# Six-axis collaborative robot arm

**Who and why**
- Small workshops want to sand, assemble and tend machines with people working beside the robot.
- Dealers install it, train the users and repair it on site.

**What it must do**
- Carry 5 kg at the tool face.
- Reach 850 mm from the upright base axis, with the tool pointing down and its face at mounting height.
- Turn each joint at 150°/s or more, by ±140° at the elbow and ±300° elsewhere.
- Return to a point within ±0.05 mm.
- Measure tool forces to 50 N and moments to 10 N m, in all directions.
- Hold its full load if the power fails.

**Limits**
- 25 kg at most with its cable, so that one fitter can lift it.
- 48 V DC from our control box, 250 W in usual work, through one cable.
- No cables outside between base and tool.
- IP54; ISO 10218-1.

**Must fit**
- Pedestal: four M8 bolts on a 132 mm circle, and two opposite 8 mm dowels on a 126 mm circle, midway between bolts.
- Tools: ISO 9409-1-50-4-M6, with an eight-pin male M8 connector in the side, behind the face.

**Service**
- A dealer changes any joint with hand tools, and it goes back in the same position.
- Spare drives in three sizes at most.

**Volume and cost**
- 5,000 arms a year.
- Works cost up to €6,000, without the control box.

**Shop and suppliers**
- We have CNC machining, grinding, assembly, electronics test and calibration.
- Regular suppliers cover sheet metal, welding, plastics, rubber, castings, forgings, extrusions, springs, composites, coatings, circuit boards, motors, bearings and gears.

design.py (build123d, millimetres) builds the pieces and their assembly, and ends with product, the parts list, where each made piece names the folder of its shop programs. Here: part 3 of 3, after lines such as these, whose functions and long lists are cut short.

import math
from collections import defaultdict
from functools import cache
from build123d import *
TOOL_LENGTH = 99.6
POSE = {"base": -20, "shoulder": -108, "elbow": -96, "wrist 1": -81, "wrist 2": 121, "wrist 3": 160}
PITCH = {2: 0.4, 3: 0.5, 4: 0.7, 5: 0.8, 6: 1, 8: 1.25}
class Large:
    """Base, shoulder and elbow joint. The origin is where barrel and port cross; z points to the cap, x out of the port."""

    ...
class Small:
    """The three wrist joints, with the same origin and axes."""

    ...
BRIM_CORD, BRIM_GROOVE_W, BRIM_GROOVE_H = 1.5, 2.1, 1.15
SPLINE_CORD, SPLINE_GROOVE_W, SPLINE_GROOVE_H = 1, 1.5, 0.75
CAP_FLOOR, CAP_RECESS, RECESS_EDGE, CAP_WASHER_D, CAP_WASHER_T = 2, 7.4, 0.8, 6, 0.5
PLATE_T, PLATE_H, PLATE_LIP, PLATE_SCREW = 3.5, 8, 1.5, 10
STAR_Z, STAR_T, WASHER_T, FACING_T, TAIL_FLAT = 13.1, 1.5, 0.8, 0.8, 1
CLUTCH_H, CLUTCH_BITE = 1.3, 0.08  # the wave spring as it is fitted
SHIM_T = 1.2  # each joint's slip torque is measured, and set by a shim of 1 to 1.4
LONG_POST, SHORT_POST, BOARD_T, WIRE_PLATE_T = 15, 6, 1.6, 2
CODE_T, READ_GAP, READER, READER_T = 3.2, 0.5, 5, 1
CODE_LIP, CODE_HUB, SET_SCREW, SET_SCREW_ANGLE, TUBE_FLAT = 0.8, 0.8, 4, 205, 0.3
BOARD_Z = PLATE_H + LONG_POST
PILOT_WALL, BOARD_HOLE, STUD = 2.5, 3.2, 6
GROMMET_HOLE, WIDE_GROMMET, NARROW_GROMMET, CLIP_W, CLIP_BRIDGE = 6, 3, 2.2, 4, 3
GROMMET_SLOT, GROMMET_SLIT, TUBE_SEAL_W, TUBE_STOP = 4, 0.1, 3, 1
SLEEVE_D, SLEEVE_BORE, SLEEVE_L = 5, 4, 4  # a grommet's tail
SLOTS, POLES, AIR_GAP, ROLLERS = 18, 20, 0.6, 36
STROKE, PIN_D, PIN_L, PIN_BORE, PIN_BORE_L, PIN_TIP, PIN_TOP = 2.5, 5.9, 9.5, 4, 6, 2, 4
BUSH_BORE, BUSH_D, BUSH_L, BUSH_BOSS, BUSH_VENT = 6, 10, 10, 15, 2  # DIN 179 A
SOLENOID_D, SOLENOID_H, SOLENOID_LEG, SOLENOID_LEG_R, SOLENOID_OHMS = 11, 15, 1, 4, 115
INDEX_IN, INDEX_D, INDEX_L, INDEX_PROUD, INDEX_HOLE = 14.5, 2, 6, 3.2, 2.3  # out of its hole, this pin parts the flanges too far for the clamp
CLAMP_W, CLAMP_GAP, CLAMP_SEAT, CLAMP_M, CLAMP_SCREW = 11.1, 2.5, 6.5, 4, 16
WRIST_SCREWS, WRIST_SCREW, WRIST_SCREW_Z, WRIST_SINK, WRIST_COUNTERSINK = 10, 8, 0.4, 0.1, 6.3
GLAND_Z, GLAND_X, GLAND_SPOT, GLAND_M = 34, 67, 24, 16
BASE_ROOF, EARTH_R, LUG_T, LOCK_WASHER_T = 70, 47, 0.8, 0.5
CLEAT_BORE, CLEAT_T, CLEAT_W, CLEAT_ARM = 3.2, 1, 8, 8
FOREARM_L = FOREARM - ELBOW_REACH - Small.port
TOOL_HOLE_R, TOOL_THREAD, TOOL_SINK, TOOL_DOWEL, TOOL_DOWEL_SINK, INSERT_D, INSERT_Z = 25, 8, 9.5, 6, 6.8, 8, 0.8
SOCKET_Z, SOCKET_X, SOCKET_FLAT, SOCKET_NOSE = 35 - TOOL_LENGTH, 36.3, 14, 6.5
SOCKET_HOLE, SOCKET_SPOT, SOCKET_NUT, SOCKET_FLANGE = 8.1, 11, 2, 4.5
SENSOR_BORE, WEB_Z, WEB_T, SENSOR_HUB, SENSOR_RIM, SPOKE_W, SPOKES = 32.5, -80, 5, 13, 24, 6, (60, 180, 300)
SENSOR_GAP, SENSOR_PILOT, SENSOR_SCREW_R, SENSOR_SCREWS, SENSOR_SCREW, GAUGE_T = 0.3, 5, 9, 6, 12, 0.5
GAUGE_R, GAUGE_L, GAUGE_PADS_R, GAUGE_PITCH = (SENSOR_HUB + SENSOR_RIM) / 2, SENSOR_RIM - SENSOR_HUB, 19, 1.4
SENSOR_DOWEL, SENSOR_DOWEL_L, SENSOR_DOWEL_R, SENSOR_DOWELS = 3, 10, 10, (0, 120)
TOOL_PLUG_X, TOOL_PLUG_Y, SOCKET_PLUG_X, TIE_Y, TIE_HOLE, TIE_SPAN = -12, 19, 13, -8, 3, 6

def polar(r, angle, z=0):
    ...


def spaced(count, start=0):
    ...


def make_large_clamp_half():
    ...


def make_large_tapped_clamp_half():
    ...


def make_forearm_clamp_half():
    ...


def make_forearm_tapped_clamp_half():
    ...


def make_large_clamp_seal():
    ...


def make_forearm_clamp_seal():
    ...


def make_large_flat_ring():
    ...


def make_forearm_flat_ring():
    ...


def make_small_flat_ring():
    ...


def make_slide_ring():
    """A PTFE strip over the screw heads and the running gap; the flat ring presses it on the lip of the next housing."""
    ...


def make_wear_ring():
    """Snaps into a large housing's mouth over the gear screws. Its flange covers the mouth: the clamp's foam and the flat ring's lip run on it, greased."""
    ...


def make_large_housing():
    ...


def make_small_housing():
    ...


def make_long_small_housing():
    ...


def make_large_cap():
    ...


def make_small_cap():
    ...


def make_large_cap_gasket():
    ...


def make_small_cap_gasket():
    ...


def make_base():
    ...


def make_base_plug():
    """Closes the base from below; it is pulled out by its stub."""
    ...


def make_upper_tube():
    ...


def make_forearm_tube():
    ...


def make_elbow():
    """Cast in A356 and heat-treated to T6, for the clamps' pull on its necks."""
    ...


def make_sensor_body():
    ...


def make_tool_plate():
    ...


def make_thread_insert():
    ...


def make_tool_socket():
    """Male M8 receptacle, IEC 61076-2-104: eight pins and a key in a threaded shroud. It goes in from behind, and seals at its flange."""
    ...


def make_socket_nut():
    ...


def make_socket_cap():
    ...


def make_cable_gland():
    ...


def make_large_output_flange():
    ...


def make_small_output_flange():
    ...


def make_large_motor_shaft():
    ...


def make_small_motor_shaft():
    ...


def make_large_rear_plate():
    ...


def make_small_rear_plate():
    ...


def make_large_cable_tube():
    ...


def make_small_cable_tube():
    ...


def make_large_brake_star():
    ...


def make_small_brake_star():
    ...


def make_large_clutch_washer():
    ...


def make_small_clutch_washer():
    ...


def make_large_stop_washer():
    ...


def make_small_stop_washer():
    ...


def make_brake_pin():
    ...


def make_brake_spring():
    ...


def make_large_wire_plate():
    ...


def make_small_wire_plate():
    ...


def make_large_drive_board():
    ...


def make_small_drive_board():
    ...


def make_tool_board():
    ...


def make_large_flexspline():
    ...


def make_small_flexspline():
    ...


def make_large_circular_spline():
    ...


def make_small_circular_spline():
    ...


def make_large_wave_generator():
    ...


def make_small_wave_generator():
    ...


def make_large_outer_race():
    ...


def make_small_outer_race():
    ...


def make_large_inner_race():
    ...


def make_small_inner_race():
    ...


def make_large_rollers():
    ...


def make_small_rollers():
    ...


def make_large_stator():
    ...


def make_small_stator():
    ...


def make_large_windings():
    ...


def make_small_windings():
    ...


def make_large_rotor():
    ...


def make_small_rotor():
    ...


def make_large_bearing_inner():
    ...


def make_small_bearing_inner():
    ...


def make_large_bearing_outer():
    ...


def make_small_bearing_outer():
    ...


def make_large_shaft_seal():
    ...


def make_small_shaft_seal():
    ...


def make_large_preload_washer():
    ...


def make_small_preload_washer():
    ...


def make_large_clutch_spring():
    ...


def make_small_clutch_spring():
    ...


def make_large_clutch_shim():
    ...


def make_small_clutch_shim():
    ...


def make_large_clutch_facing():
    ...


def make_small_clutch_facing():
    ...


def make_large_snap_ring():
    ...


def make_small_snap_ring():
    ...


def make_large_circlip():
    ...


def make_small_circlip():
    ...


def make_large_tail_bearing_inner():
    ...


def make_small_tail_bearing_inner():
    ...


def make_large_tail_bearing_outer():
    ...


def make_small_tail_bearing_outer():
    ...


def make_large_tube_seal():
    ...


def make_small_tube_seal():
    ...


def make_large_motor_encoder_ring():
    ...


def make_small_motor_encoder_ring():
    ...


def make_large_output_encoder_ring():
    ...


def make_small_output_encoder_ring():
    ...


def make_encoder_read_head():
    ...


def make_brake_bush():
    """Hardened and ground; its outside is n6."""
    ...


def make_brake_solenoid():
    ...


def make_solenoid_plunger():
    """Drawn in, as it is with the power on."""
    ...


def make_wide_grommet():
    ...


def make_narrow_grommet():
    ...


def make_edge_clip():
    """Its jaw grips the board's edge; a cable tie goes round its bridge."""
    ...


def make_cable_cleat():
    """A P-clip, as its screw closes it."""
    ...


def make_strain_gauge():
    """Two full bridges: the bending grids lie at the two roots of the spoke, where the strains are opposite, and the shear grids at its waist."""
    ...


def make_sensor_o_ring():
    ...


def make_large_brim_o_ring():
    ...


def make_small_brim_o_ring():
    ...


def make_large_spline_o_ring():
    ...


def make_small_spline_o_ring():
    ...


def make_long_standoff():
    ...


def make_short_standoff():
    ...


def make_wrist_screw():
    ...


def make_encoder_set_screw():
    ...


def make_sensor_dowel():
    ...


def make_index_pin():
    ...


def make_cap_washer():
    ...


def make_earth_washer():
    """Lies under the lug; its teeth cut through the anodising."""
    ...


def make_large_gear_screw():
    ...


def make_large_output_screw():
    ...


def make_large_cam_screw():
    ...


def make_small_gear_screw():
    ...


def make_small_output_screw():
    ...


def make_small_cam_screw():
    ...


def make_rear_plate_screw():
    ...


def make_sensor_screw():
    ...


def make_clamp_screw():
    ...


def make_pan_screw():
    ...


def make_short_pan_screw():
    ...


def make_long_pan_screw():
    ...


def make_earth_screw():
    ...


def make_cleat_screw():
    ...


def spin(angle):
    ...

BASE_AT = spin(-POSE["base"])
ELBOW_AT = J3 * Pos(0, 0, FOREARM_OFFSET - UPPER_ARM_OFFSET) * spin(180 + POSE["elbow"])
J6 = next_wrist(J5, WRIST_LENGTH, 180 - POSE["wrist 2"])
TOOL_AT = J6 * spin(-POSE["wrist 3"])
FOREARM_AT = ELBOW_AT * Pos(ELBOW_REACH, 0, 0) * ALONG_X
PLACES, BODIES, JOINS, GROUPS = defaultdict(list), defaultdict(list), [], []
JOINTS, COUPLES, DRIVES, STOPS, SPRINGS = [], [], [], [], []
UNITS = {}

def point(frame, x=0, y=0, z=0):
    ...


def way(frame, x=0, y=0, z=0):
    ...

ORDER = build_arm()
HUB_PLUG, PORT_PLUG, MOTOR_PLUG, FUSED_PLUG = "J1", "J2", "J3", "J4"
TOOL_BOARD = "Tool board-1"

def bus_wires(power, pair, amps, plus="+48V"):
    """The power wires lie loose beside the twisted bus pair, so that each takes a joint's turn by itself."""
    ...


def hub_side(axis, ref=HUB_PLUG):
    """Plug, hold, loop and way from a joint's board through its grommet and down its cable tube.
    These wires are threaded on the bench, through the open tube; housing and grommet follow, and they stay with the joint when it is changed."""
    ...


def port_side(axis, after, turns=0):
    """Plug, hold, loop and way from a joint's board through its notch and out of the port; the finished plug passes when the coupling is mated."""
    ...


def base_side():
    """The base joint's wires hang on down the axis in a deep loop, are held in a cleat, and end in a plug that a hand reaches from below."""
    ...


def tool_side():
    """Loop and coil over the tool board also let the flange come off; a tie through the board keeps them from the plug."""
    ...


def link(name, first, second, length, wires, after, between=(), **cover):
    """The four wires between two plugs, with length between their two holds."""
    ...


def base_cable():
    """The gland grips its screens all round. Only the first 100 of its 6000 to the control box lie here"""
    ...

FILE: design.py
def motor_leads(axis):
    s, at, board, coils = (UNITS[axis][key] for key in ("size", "at", "board", "coils"))
    root, x = polar((s.gap_r + s.stator_r) / 2, -180 / SLOTS, s.stack_z + s.stack + s.winding), s.board_notch_x + 3.5
    route = [point(at, x, -s.board_notch_w / 4, z) for z in (s.plate_z + BOARD_Z - 2, s.loop_z - 5)] + [point(at, (x + s.motor_plug_x) / 2, -2, s.loop_z + 3)]
    return {
        "name": f"{axis.capitalize()} motor leads", "after": f"@{axis} joint",
        "ends": {"motor": {"on": coils, "by": "lead", "at": point(at, *root), "out": way(at, z=1), "row": way(at, y=1), "pitch": 2},
                 "board": {"board": board, "ref": MOTOR_PLUG}},
        "runs": [["motor", s.motor_lead, *route, "board"]],
        "wires": [[phase, f"motor.{pin}", f"board.{pin}", f"AWG{s.motor_gauge} {colour} PTFE", s.motor_amps]
                  for pin, (phase, colour) in enumerate(zip("UVW", ("red", "white", "black")), 1)],
    }


def socket_leads():
    pins = zip(("AI3", "AI2", "TO0", "TO1", "+24V", "TI0", "TI1", "GND"), ("white", "brown", "green", "yellow", "grey", "pink", "blue", "red"))
    return {
        "name": "Tool socket leads", "after": "Tool socket-1",
        "ends": {"socket": {"on": "Tool socket-1", "by": "lead", "at": point(TOOL_AT, SENSOR_BORE - SOCKET_FLANGE, 0, SOCKET_Z), "out": way(TOOL_AT, -1), "row": way(TOOL_AT, y=1), "pitch": 0.9},
                 "board": {"board": TOOL_BOARD, "ref": "J2", "after": "Short pan screw-1"}},
        "runs": [["socket", 33, point(TOOL_AT, SOCKET_PLUG_X + 5, 0, SOCKET_Z + 11), "board"]],
        "wires": [[net, f"socket.{pin}", f"board.{pin}", f"AWG26 {colour} PTFE", 1] for pin, (net, colour) in enumerate(pins, 1)],
    }


def gauge_nets(k):
    return ["+3V3", *(f"{bridge}{k}_{side}" for bridge in ("BEND", "SHEAR") for side in "PN"), "GND"]


def gauge_leads(k):
    """They lie in an arc under the board, long enough to be soldered before it goes in."""
    at, pads = TOOL_AT * spin(SPOKES[k]), (k + 1) % len(SPOKES)
    arc = [point(at, *polar(SENSOR_RIM + 3, a, WEB_Z + WEB_T + 2)) for a in (30, 60, 90)]
    pins = zip(gauge_nets(pads), ("red", "white", "green", "yellow", "blue", "black"))
    return {
        "name": f"Gauge leads {k + 1}", "after": f"Strain gauge-{k + 1}",
        "ends": {"gauge": {"on": f"Strain gauge-{k + 1}", "by": "lead", "at": point(at, GAUGE_PADS_R, 0, WEB_Z + WEB_T + GAUGE_T), "out": way(at, z=1), "row": way(at, y=1), "pitch": 0.9},
                 "board": {"board": TOOL_BOARD, "ref": f"J{pads + 3}", "out": way(at, z=-1)}},
        "runs": [["gauge", 64, *arc, "board"]],
        "wires": [[net, f"gauge.{pin}", f"board.{pin}", f"AWG32 {colour} PTFE", 0.01] for pin, (net, colour) in enumerate(pins, 1)],
    }


IN_FOREARM = [point(ELBOW_AT, 18, 0, 18), point(FOREARM_AT), point(FOREARM_AT, z=FOREARM_L)]
BASE_PLUGS_AT = BASE_AT * Pos(-4, -12, GLAND_Z)
WIRE_PLATES = {axis: unit["plate"] for axis, unit in UNITS.items()}
HARNESSES = [
    base_cable(),
    link("Base wires", base_side(), hub_side("base"), 280, bus_wires(18, 22, 5.2), WIRE_PLATES["base"]),
    link("Shoulder wires", port_side("base", "@shoulder joint", 1), hub_side("shoulder"), 390, bus_wires(18, 22, 5.2), WIRE_PLATES["shoulder"]),
    link("Upper arm wires", port_side("shoulder", "@elbow joint"), port_side("elbow", "@elbow joint"), 410, bus_wires(18, 22, 5.2), "@elbow joint", cover="braid"),
    link("Forearm wires", hub_side("elbow", FUSED_PLUG), port_side("wrist 1", "@wrist 1 joint"), 555, bus_wires(20, 26, 4.3, "+48V_FUSED>+48V"), WIRE_PLATES["elbow"], IN_FOREARM),
    link("Wrist 1 wires", hub_side("wrist 1"), port_side("wrist 2", "@wrist 2 joint", 2), 395, bus_wires(22, 26, 3), WIRE_PLATES["wrist 1"]),
    link("Wrist 2 wires", hub_side("wrist 2"), port_side("wrist 3", "@wrist 3 joint", 1), 272, bus_wires(22, 26, 1.8), WIRE_PLATES["wrist 2"]),
    link("Tool wires", hub_side("wrist 3"), tool_side(), 255, bus_wires(22, 26, 0.6), WIRE_PLATES["wrist 3"]),
    *map(motor_leads, UNITS),
    socket_leads(),
    *map(gauge_leads, range(len(SPOKES))),
]


# ---------------------------------------------------------------- the list of pieces

GREY, BLUE, BRIGHT = "#6b6a66 paint", "#93b9d4 plastic", "aluminium"


def made(name, material, finish, **more):
    return {name: {"folder": name.lower().replace(" ", "_"), "material": material, "finish": finish, **more}}


def bought(name, what, material, finish, grams, **more):
    return {name: {"bought": what, "material": material, "finish": finish, "grams": grams, **more}}


def thread(m, start, end, male=False, pitch=None):
    return {"male": male, "d": m, "pitch": pitch or PITCH[m], "from": start, "to": end}

def joint_pieces(s, gear, motor, bearing, preload, clutch, grams):
    n, low = s.name, s.face + s.spline_w
    tapped = [thread(s.out_m, polar(s.out_screw_r, a, low), polar(s.out_screw_r, a, low + 3 * s.out_m)) for a in spaced(s.out_screws)]
    tail, shaft = f"{2 * s.tail_r:g}", f"{2 * s.shaft_r:g}"
    tube = f"{2 * s.tube_r:g} x {2 * s.shaft_bore:g}"
    tail_bearing = f"thin section bearing {tube} x {s.tail_w}, radial, sealed, clearance C3"
    set_screw = [thread(2, [s.code_r, 0, CODE_T / 2], [s.tube_r, 0, CODE_T / 2])]
    unit = lambda piece, what, material, finish, **more: bought(f"{n} {piece}", what, material, finish, grams[piece], **more)
    return {
        **made(f"{n} housing", "aluminium A380", GREY),
        **made(f"{n} cap", "ASA", BLUE),
        **made(f"{n} cap gasket", "foam", "dark grey foam"),  # closed-cell, as the clamp seals are
        **made(f"{n} flat ring", "rubber NBR", "black rubber"),
        **made(f"{n} output flange", "aluminium 7075-T6", BRIGHT),
        **made(f"{n} motor shaft", "steel C45", "bright steel"),
        **made(f"{n} rear plate", "aluminium A380", BRIGHT),
        **made(f"{n} cable tube", "stainless steel 303", "stainless steel"),
        **made(f"{n} brake star", "spring steel", "blackened steel"),
        **made(f"{n} clutch washer", "spring steel", "bright steel"),
        **made(f"{n} stop washer", "spring steel", "bright steel"),
        **made(f"{n} wire plate", "aluminium 5052-H32", BRIGHT),
        **made(f"{n} drive board", "FR4", "green"),
        **unit("flexspline", gear, "alloy steel", "bright steel"),
        **unit("circular spline", gear, "ductile iron", "grey steel"),
        **unit("wave generator", gear, "bearing steel", "bright steel"),
        **unit("outer race", gear, "bearing steel", "grey steel"),
        **unit("inner race", gear, "bearing steel", "bright steel", threads=tapped),
        **unit("rollers", gear, "bearing steel", "bright steel"),
        **unit("stator", motor, "laminated silicon steel", "steel"),
        **unit("windings", motor, "copper, potted", "copper"),
        **unit("rotor", motor, "steel ring with neodymium magnets", "nickel"),
        **unit("bearing inner ring", bearing, "bearing steel", "bright steel"),
        **unit("bearing outer ring", bearing, "bearing steel", "bright steel"),
        **unit("shaft seal", f"rotary shaft seal {shaft} x {2 * s.seal_r:g} x {s.seal_w}, type A, nbr", "rubber NBR", "black rubber"),
        **unit("preload washer", f"{preload} at {s.preload_h} high, {s.preload_free} free", "spring steel", "bright steel", flexible=True),
        **unit("clutch spring", f"{clutch} at {CLUTCH_H} high, {s.clutch_free} free", "spring steel", "bright steel", flexible=True),
        **unit("clutch shim", f"shim ring DIN 988 {tail} x {2 * s.clutch_r} x {SHIM_T}", "steel", "bright steel"),
        **unit("clutch facing", f"friction washer {2 * s.tail_r + 0.2:g} x {2 * s.star_root} x {FACING_T}, dry running, friction 0.3 to 0.4 on steel", "resin-bonded friction lining", "dark grey"),
        **unit("snap ring", f"bore circlip without lugs, SB {2 * s.bearing_r:g} x {s.keeper_t}, groove {2 * s.keeper_groove:g} x {s.keeper_t + 0.1:g}", "spring steel", "blackened spring steel"),
        **unit("circlip", f"shaft circlip DIN 471 {tail} x {s.clip_t}, groove {2 * s.clip_groove:g} x {s.clip_t + 0.1:g}", "spring steel", "blackened spring steel"),
        **unit("tail bearing inner ring", tail_bearing, "bearing steel", "bright steel"),
        **unit("tail bearing outer ring", tail_bearing, "bearing steel", "bright steel"),
        **unit("tube seal", f"rotary shaft seal {tube} x {TUBE_SEAL_W}, type G, nbr", "rubber NBR", "black rubber"),
        **unit("motor encoder ring", f"magnetic encoder ring {2 * s.code_r}, incremental, with commutation track", "magnet on stainless steel", "dark grey"),
        **unit("output encoder ring", f"magnetic encoder ring {2 * s.code_r}, absolute 18 bit", "magnet on stainless steel", "dark grey", threads=set_screw),
        f"{n} brim O-ring": {"bought": f"ORING {s.brim_ring}x{BRIM_CORD}", "material": "rubber NBR"},
        f"{n} spline O-ring": {"bought": f"ORING {s.spline_ring}x{SPLINE_CORD}", "material": "rubber NBR"},
        f"{n} gear screw": {"bought": f"ISO4762 M{s.gear_m}x{s.gear_screw}"},
        f"{n} output screw": {"bought": f"ISO4762 M{s.out_m}x{s.out_screw}"},
        f"{n} cam screw": {"bought": f"ISO4762 M{s.cam_m}x{s.cam_screw}"},
    }


def standoff_piece(name, length, depth, grams):
    threads = [thread(3, [0, 0, -0.75], [0, 0, -STUD], True), thread(3, [0, 0, length], [0, 0, length - depth])]
    return bought(name, f"male-female hexagon standoff M3 x {length} + {STUD}, 5.5 across flats, brass", "brass", "nickel", grams, threads=threads)


def grommet_piece(name, bore):
    return bought(name, f"slit rubber grommet with a tail of {SLEEVE_L}, bore {bore}, for a hole of {GROMMET_HOLE} in sheet of {WIRE_PLATE_T}", "rubber NBR", "black rubber", 0.2)


SOLENOID = (f"tubular push solenoid {SOLENOID_D} x {SOLENOID_H} for circuit boards, stroke {STROKE}, coil {SOLENOID_OHMS} ohm: "
            "48 V and 20 W at 10% duty, 1.5 N at full stroke; 15 V and 2 W steady; holds 2 N on 12 V")
PIECES = {
    **made("Base", "aluminium 6061-T6", BRIGHT),
    **made("Base plug", "rubber NBR", "black rubber"),
    **made("Long small housing", "aluminium A380", GREY),
    **made("Upper tube", "aluminium 6061-T6", BRIGHT),
    **made("Elbow", "aluminium A356", GREY),
    **made("Forearm tube", "aluminium 6061-T6", BRIGHT),
    **made("Sensor body", "aluminium 7075-T6", BRIGHT),
    **made("Tool plate", "aluminium 7075-T6", BRIGHT),
    **made("Tool board", "FR4", "green"),
    **made("Large clamp half", "aluminium 7075-T6", BRIGHT),
    **made("Large tapped clamp half", "aluminium 7075-T6", BRIGHT),
    **made("Large clamp seal", "foam", "dark grey foam"),
    **made("Forearm clamp half", "aluminium 7075-T6", BRIGHT),
    **made("Forearm tapped clamp half", "aluminium 7075-T6", BRIGHT),
    **made("Forearm clamp seal", "foam", "dark grey foam"),
    **made("Forearm flat ring", "rubber NBR", "black rubber"),
    **made("Wear ring", "acetal (POM)", "#6b6a66 plastic"),
    **made("Slide ring", "PTFE", "white plastic", flexible=True),
    **made("Brake pin", "bolt steel 23MnB4", "blackened steel"),
    **made("Brake spring", "stainless steel 304", "stainless steel"),
    **joint_pieces(
        Large, "strain wave reducer, hat unit 25 with crossed roller bearing, 100 to 1, 108 N m average, 157 N m peak",
        "frameless torque motor 85 x 23, bore 51, 2.4 N m, wound for 3100 rpm at 48 V", "thin section bearing 35 x 47 x 7, radial, sealed, clearance C3",
        "wave spring washer for bearing 6807, 46.6 x 40 x 0.6, 90 N", "wave spring washer 30.4 x 42 x 0.45, for 30 mm shaft, 130 N",
        {"flexspline": 130, "circular spline": 170, "wave generator": 170, "outer race": 430, "inner race": 330, "rollers": 13, "stator": 291, "windings": 170,
         "rotor": 191, "bearing inner ring": 11, "bearing outer ring": 18, "shaft seal": 11, "preload washer": 2.1, "clutch spring": 2.3, "snap ring": 3.6,
         "clutch shim": 6.3, "clutch facing": 0.45,
         "circlip": 3.2, "tail bearing inner ring": 1.6, "tail bearing outer ring": 2.4, "tube seal": 1.1, "motor encoder ring": 17, "output encoder ring": 27}),
    **joint_pieces(
        Small, "strain wave reducer, hat unit 14 with crossed roller bearing, 100 to 1, 11 N m average, 28 N m peak",
        "frameless torque motor 50 x 14, bore 26, 0.42 N m, wound for 3100 rpm at 48 V", "thin section bearing 20 x 27 x 4, radial, sealed, clearance C3",
        "wave spring washer for bearing 6704, 26.6 x 23.3 x 0.4, 40 N", "wave spring washer 17.4 x 24 x 0.22, for 17 mm shaft, 32 N",
        {"flexspline": 36, "circular spline": 42, "wave generator": 34, "outer race": 158, "inner race": 104, "rollers": 3, "stator": 69, "windings": 43,
         "rotor": 49, "bearing inner ring": 2.3, "bearing outer ring": 3.6, "shaft seal": 1.8, "preload washer": 0.4, "clutch spring": 0.4, "snap ring": 1.3,
         "clutch shim": 2.1, "clutch facing": 0.33,
         "circlip": 0.83, "tail bearing inner ring": 0.4, "tail bearing outer ring": 0.6, "tube seal": 0.4, "motor encoder ring": 7.3, "output encoder ring": 11}),
    **bought("Brake bush", f"hardened guide bush DIN 179 A, {BUSH_BORE} x {BUSH_D} x {BUSH_L}", "hardened steel", "bright steel", 3.9),
    **bought("Brake solenoid", SOLENOID, "steel and copper", "zinc steel", 8),
    **bought("Solenoid plunger", SOLENOID, "nickel-plated steel", "steel", 1.3),
    **bought("Encoder read head", "magnetic encoder read head 5 x 5, SPI, 3.3 V", "epoxy", "black plastic", 0.06),
    **bought("Strain gauge", "foil strain gauge, two full bridges of 1000 ohm, matched to aluminium, potted, with leads", "polyimide", "#c98a3a plastic", 0.04),
    **bought("Tool socket", "circular connector M8 A, male, 8 pins, panel, rear mount, IP67, 30 V, 1.5 A, with leads", "brass", "nickel", 3,
             threads=[thread(8, [0, 0, -SOCKET_NUT - 1.5], [0, 0, SOCKET_NOSE], True, 1)]),
    **bought("Socket nut", f"slotted ring nut M8 x 1, {SOCKET_NUT} high", "brass", "nickel", 0.6, threads=[thread(8, [0, 0, -SOCKET_NUT], [0, 0, 0], pitch=1)]),
    **bought("Socket cap", "screw-on protective cap for an M8 socket, IP67", "PA6", "light grey plastic", 0.3, threads=[thread(8, [0, 0, 0], [0, 0, SOCKET_NOSE], pitch=1)]),
    **bought("Thread insert", f"thin-walled locking thread insert M6 x {TOOL_THREAD}, outside M{INSERT_D} x 1", "stainless steel", "stainless steel", 1.3,
             threads=[thread(INSERT_D, [0, 0, 0], [0, 0, TOOL_THREAD], True, 1), thread(6, [0, 0, 0], [0, 0, TOOL_THREAD])]),
    **bought("Cable cleat", f"nylon P-clip for a bundle of {CLEAT_BORE}, {CLEAT_W} wide, for an M4 screw", "PA6", "black plastic", 0.3),
    **bought("Cable gland", "brass EMC cable gland M16 x 1.5, with screen contact, cable 5 to 9 mm, IP68", "brass", "nickel", 26, threads=[thread(GLAND_M, [0, 0, 0], [0, 0, -6], True, 1.5)]),
    **grommet_piece("Wide grommet", WIDE_GROMMET),
    **grommet_piece("Narrow grommet", NARROW_GROMMET),
    **bought("Edge clip", "edge clip with a mount for a cable tie, for 1.6 mm edges", "PA6", "black plastic", 0.1),
    **standoff_piece("Long standoff", LONG_POST, 6, 3.3),
    **standoff_piece("Short standoff", SHORT_POST, 4.5, 1.4),
    "Sensor O-ring": {"bought": "ORING 61x1.5"},
    "Sensor dowel": {"bought": f"ISO2338 {SENSOR_DOWEL}x{SENSOR_DOWEL_L}"},
    "Index pin": {"bought": f"ISO2338 {INDEX_D}x{INDEX_L}"},
    # Gear, output, cam, rear plate, sensor, clamp, wrist and set screws go in with thread locker. Clamp screws, of class 12.9, take 3.2 N m, which gives 4 kN.
    "Rear plate screw": {"bought": f"ISO4762 M3x{PLATE_SCREW}"},
    "Sensor screw": {"bought": f"ISO4762 M3x{SENSOR_SCREW}"},
    "Clamp screw": {"bought": f"ISO4762 M{CLAMP_M}x{CLAMP_SCREW}"},
    **bought("Wrist screw", f"countersunk screw ISO 14581 M3 x {WRIST_SCREW}, six-lobe 10", "steel 10.9", "zinc steel", 0.5, threads=[thread(3, [0, 0, -1.65], [0, 0, -WRIST_SCREW], True)]),
    "Encoder set screw": {"bought": f"ISO4026 M2x{SET_SCREW}"},
    **bought("Cap washer", f"nylon washer DIN 433 M3, 3.2 x {CAP_WASHER_D} x {CAP_WASHER_T}", "PA6", "white plastic", 0.012),
    **bought("Earth washer", f"toothed lock washer DIN 6797 A, 4.3 x 8 x {LOCK_WASHER_T}", "spring steel", "zinc steel", 0.1),
    "Pan screw": {"bought": "ISO7045 M3x6", "finish": "stainless steel"},
    "Short pan screw": {"bought": "ISO7045 M3x5"},
    "Long pan screw": {"bought": "ISO7045 M3x8", "finish": "stainless steel"},
    "Earth screw": {"bought": "ISO7045 M4x8"},
    "Cleat screw": {"bought": "ISO7045 M4x10"},
}


def copies(name, piece):
    return [place * piece for place in PLACES[name]]


if __name__ == "__main__":
    assembly = Compound(children=[
        *copies("Base", make_base()),  # Base
        *copies("Base plug", make_base_plug()),  # Base plug
        *copies("Large housing", make_large_housing()),  # Large housing
        *copies("Small housing", make_small_housing()),  # Small housing
        *copies("Long small housing", make_long_small_housing()),  # Long small housing
        *copies("Upper tube", make_upper_tube()),  # Upper tube
        *copies("Elbow", make_elbow()),  # Elbow
        *copies("Forearm tube", make_forearm_tube()),  # Forearm tube
        *copies("Sensor body", make_sensor_body()),  # Sensor body
        *copies("Tool plate", make_tool_plate()),  # Tool plate
        *copies("Tool board", make_tool_board()),  # Tool board
        *copies("Large clamp half", make_large_clamp_half()),  # Large clamp half
        *copies("Large tapped clamp half", make_large_tapped_clamp_half()),  # Large tapped clamp half
        *copies("Large clamp seal", make_large_clamp_seal()),  # Large clamp seal
        *copies("Forearm clamp half", make_forearm_clamp_half()),  # Forearm clamp half
        *copies("Forearm tapped clamp half", make_forearm_tapped_clamp_half()),  # Forearm tapped clamp half
        *copies("Forearm clamp seal", make_forearm_clamp_seal()),  # Forearm clamp seal
        *copies("Forearm flat ring", make_forearm_flat_ring()),  # Forearm flat ring
        *copies("Wear ring", make_wear_ring()),  # Wear ring
        *copies("Slide ring", make_slide_ring()),  # Slide ring
        *copies("Large cap", make_large_cap()),  # Large cap
        *copies("Large cap gasket", make_large_cap_gasket()),  # Large cap gasket
        *copies("Large flat ring", make_large_flat_ring()),  # Large flat ring
        *copies("Large output flange", make_large_output_flange()),  # Large output flange
        *copies("Large motor shaft", make_large_motor_shaft()),  # Large motor shaft
        *copies("Large rear plate", make_large_rear_plate()),  # Large rear plate
        *copies("Large cable tube", make_large_cable_tube()),  # Large cable tube
        *copies("Large brake star", make_large_brake_star()),  # Large brake star
        *copies("Large wire plate", make_large_wire_plate()),  # Large wire plate
        *copies("Large drive board", make_large_drive_board()),  # Large drive board
        *copies("Large flexspline", make_large_flexspline()),  # Large flexspline
        *copies("Large circular spline", make_large_circular_spline()),  # Large circular spline
        *copies("Large wave generator", make_large_wave_generator()),  # Large wave generator
        *copies("Large outer race", make_large_outer_race()),  # Large outer race
        *copies("Large inner race", make_large_inner_race()),  # Large inner race
        *copies("Large rollers", make_large_rollers()),  # Large rollers
        *copies("Large stator", make_large_stator()),  # Large stator
        *copies("Large windings", make_large_windings()),  # Large windings
        *copies("Large rotor", make_large_rotor()),  # Large rotor
        *copies("Large bearing inner ring", make_large_bearing_inner()),  # Large bearing inner ring
        *copies("Large bearing outer ring", make_large_bearing_outer()),  # Large bearing outer ring
        *copies("Large shaft seal", make_large_shaft_seal()),  # Large shaft seal
        *copies("Large preload washer", make_large_preload_washer()),  # Large preload washer
        *copies("Large clutch spring", make_large_clutch_spring()),  # Large clutch spring
        *copies("Large clutch washer", make_large_clutch_washer()),  # Large clutch washer
        *copies("Large clutch shim", make_large_clutch_shim()),  # Large clutch shim
        *copies("Large clutch facing", make_large_clutch_facing()),  # Large clutch facing
        *copies("Large brim O-ring", make_large_brim_o_ring()),  # Large brim O-ring
        *copies("Large spline O-ring", make_large_spline_o_ring()),  # Large spline O-ring
        *copies("Large circlip", make_large_circlip()),  # Large circlip
        *copies("Large stop washer", make_large_stop_washer()),  # Large stop washer
        *copies("Large snap ring", make_large_snap_ring()),  # Large snap ring
        *copies("Large tail bearing inner ring", make_large_tail_bearing_inner()),  # Large tail bearing inner ring
        *copies("Large tail bearing outer ring", make_large_tail_bearing_outer()),  # Large tail bearing outer ring
        *copies("Large tube seal", make_large_tube_seal()),  # Large tube seal
        *copies("Large motor encoder ring", make_large_motor_encoder_ring()),  # Large motor encoder ring
        *copies("Large output encoder ring", make_large_output_encoder_ring()),  # Large output encoder ring
        *copies("Large gear screw", make_large_gear_screw()),  # Large gear screw
        *copies("Large output screw", make_large_output_screw()),  # Large output screw
        *copies("Large cam screw", make_large_cam_screw()),  # Large cam screw
        *copies("Small cap", make_small_cap()),  # Small cap
        *copies("Small cap gasket", make_small_cap_gasket()),  # Small cap gasket
        *copies("Small flat ring", make_small_flat_ring()),  # Small flat ring
        *copies("Small output flange", make_small_output_flange()),  # Small output flange
        *copies("Small motor shaft", make_small_motor_shaft()),  # Small motor shaft
        *copies("Small rear plate", make_small_rear_plate()),  # Small rear plate
        *copies("Small cable tube", make_small_cable_tube()),  # Small cable tube
        *copies("Small brake star", make_small_brake_star()),  # Small brake star
        *copies("Small wire plate", make_small_wire_plate()),  # Small wire plate
        *copies("Small drive board", make_small_drive_board()),  # Small drive board
        *copies("Small flexspline", make_small_flexspline()),  # Small flexspline
        *copies("Small circular spline", make_small_circular_spline()),  # Small circular spline
        *copies("Small wave generator", make_small_wave_generator()),  # Small wave generator
        *copies("Small outer race", make_small_outer_race()),  # Small outer race
        *copies("Small inner race", make_small_inner_race()),  # Small inner race
        *copies("Small rollers", make_small_rollers()),  # Small rollers
        *copies("Small stator", make_small_stator()),  # Small stator
        *copies("Small windings", make_small_windings()),  # Small windings
        *copies("Small rotor", make_small_rotor()),  # Small rotor
        *copies("Small bearing inner ring", make_small_bearing_inner()),  # Small bearing inner ring
        *copies("Small bearing outer ring", make_small_bearing_outer()),  # Small bearing outer ring
        *copies("Small shaft seal", make_small_shaft_seal()),  # Small shaft seal
        *copies("Small preload washer", make_small_preload_washer()),  # Small preload washer
        *copies("Small clutch spring", make_small_clutch_spring()),  # Small clutch spring
        *copies("Small clutch washer", make_small_clutch_washer()),  # Small clutch washer
        *copies("Small clutch shim", make_small_clutch_shim()),  # Small clutch shim
        *copies("Small clutch facing", make_small_clutch_facing()),  # Small clutch facing
        *copies("Small brim O-ring", make_small_brim_o_ring()),  # Small brim O-ring
        *copies("Small spline O-ring", make_small_spline_o_ring()),  # Small spline O-ring
        *copies("Small circlip", make_small_circlip()),  # Small circlip
        *copies("Small stop washer", make_small_stop_washer()),  # Small stop washer
        *copies("Small snap ring", make_small_snap_ring()),  # Small snap ring
        *copies("Small tail bearing inner ring", make_small_tail_bearing_inner()),  # Small tail bearing inner ring
        *copies("Small tail bearing outer ring", make_small_tail_bearing_outer()),  # Small tail bearing outer ring
        *copies("Small tube seal", make_small_tube_seal()),  # Small tube seal
        *copies("Small motor encoder ring", make_small_motor_encoder_ring()),  # Small motor encoder ring
        *copies("Small output encoder ring", make_small_output_encoder_ring()),  # Small output encoder ring
        *copies("Small gear screw", make_small_gear_screw()),  # Small gear screw
        *copies("Small output screw", make_small_output_screw()),  # Small output screw
        *copies("Small cam screw", make_small_cam_screw()),  # Small cam screw
        *copies("Brake pin", make_brake_pin()),  # Brake pin
        *copies("Brake bush", make_brake_bush()),  # Brake bush
        *copies("Brake spring", make_brake_spring()),  # Brake spring
        *copies("Brake solenoid", make_brake_solenoid()),  # Brake solenoid
        *copies("Solenoid plunger", make_solenoid_plunger()),  # Solenoid plunger
        *copies("Encoder read head", make_encoder_read_head()),  # Encoder read head
        *copies("Strain gauge", make_strain_gauge()),  # Strain gauge
        *copies("Sensor O-ring", make_sensor_o_ring()),  # Sensor O-ring
        *copies("Tool socket", make_tool_socket()),  # Tool socket
        *copies("Socket nut", make_socket_nut()),  # Socket nut
        *copies("Socket cap", make_socket_cap()),  # Socket cap
        *copies("Thread insert", make_thread_insert()),  # Thread insert
        *copies("Sensor dowel", make_sensor_dowel()),  # Sensor dowel
        *copies("Index pin", make_index_pin()),  # Index pin
        *copies("Cable cleat", make_cable_cleat()),  # Cable cleat
        *copies("Cleat screw", make_cleat_screw()),  # Cleat screw
        *copies("Cable gland", make_cable_gland()),  # Cable gland
        *copies("Wide grommet", make_wide_grommet()),  # Wide grommet
        *copies("Narrow grommet", make_narrow_grommet()),  # Narrow grommet
        *copies("Edge clip", make_edge_clip()),  # Edge clip
        *copies("Long standoff", make_long_standoff()),  # Long standoff
        *copies("Short standoff", make_short_standoff()),  # Short standoff
        *copies("Rear plate screw", make_rear_plate_screw()),  # Rear plate screw
        *copies("Sensor screw", make_sensor_screw()),  # Sensor screw
        *copies("Clamp screw", make_clamp_screw()),  # Clamp screw
        *copies("Wrist screw", make_wrist_screw()),  # Wrist screw
        *copies("Pan screw", make_pan_screw()),  # Pan screw
        *copies("Short pan screw", make_short_pan_screw()),  # Short pan screw
        *copies("Long pan screw", make_long_pan_screw()),  # Long pan screw
        *copies("Earth screw", make_earth_screw()),  # Earth screw
        *copies("Earth washer", make_earth_washer()),  # Earth washer
        *copies("Cap washer", make_cap_washer()),  # Cap washer
        *copies("Encoder set screw", make_encoder_set_screw()),  # Encoder set screw
    ])

    product = {
        "name": "Six-axis collaborative robot arm, 5 kg, 850 mm",
        "yearly": 5000,
        "pieces": PIECES,
        "bodies": BODIES,
        "joins": JOINS,
        "joints": JOINTS,
        "couples": COUPLES,
        "drives": DRIVES,
        "stops": STOPS,
        "springs": SPRINGS,
        "tools": [{"on": "Tool plate-1", "at": point(J6, z=-TOOL_LENGTH), "payload_kg": 5}],
        "harnesses": HARNESSES,
        "order": ORDER,
        "tolerances": {"together": [["Sensor body", "Tool plate"]]},
        "show": [
            {"move": {"base": -22, "shoulder": -14, "elbow": 14, "wrist 1": -12, "wrist 2": -35, "wrist 3": -40}, "seconds": 1.2},
            {"move": {"base": 20, "shoulder": -22, "elbow": 30, "wrist 1": 15, "wrist 2": -60, "wrist 3": -130}, "seconds": 1.2},
            {"move": {"base": 65, "shoulder": 20, "elbow": 35, "wrist 1": -70, "wrist 2": -30, "wrist 3": -370}, "seconds": 1.8},
            {"move": {axis: 0 for axis in POSE}, "seconds": 2.3},
        ],
        "stands": False,
        "mounted": ["Base-1"],
        "spec": {"grams": 20700, "volts": 48, "watts": 250, "ip": 54, "mates": [["Tool plate-1", "PCD 50"], ["Base-1", "PCD 132"]]},
    }
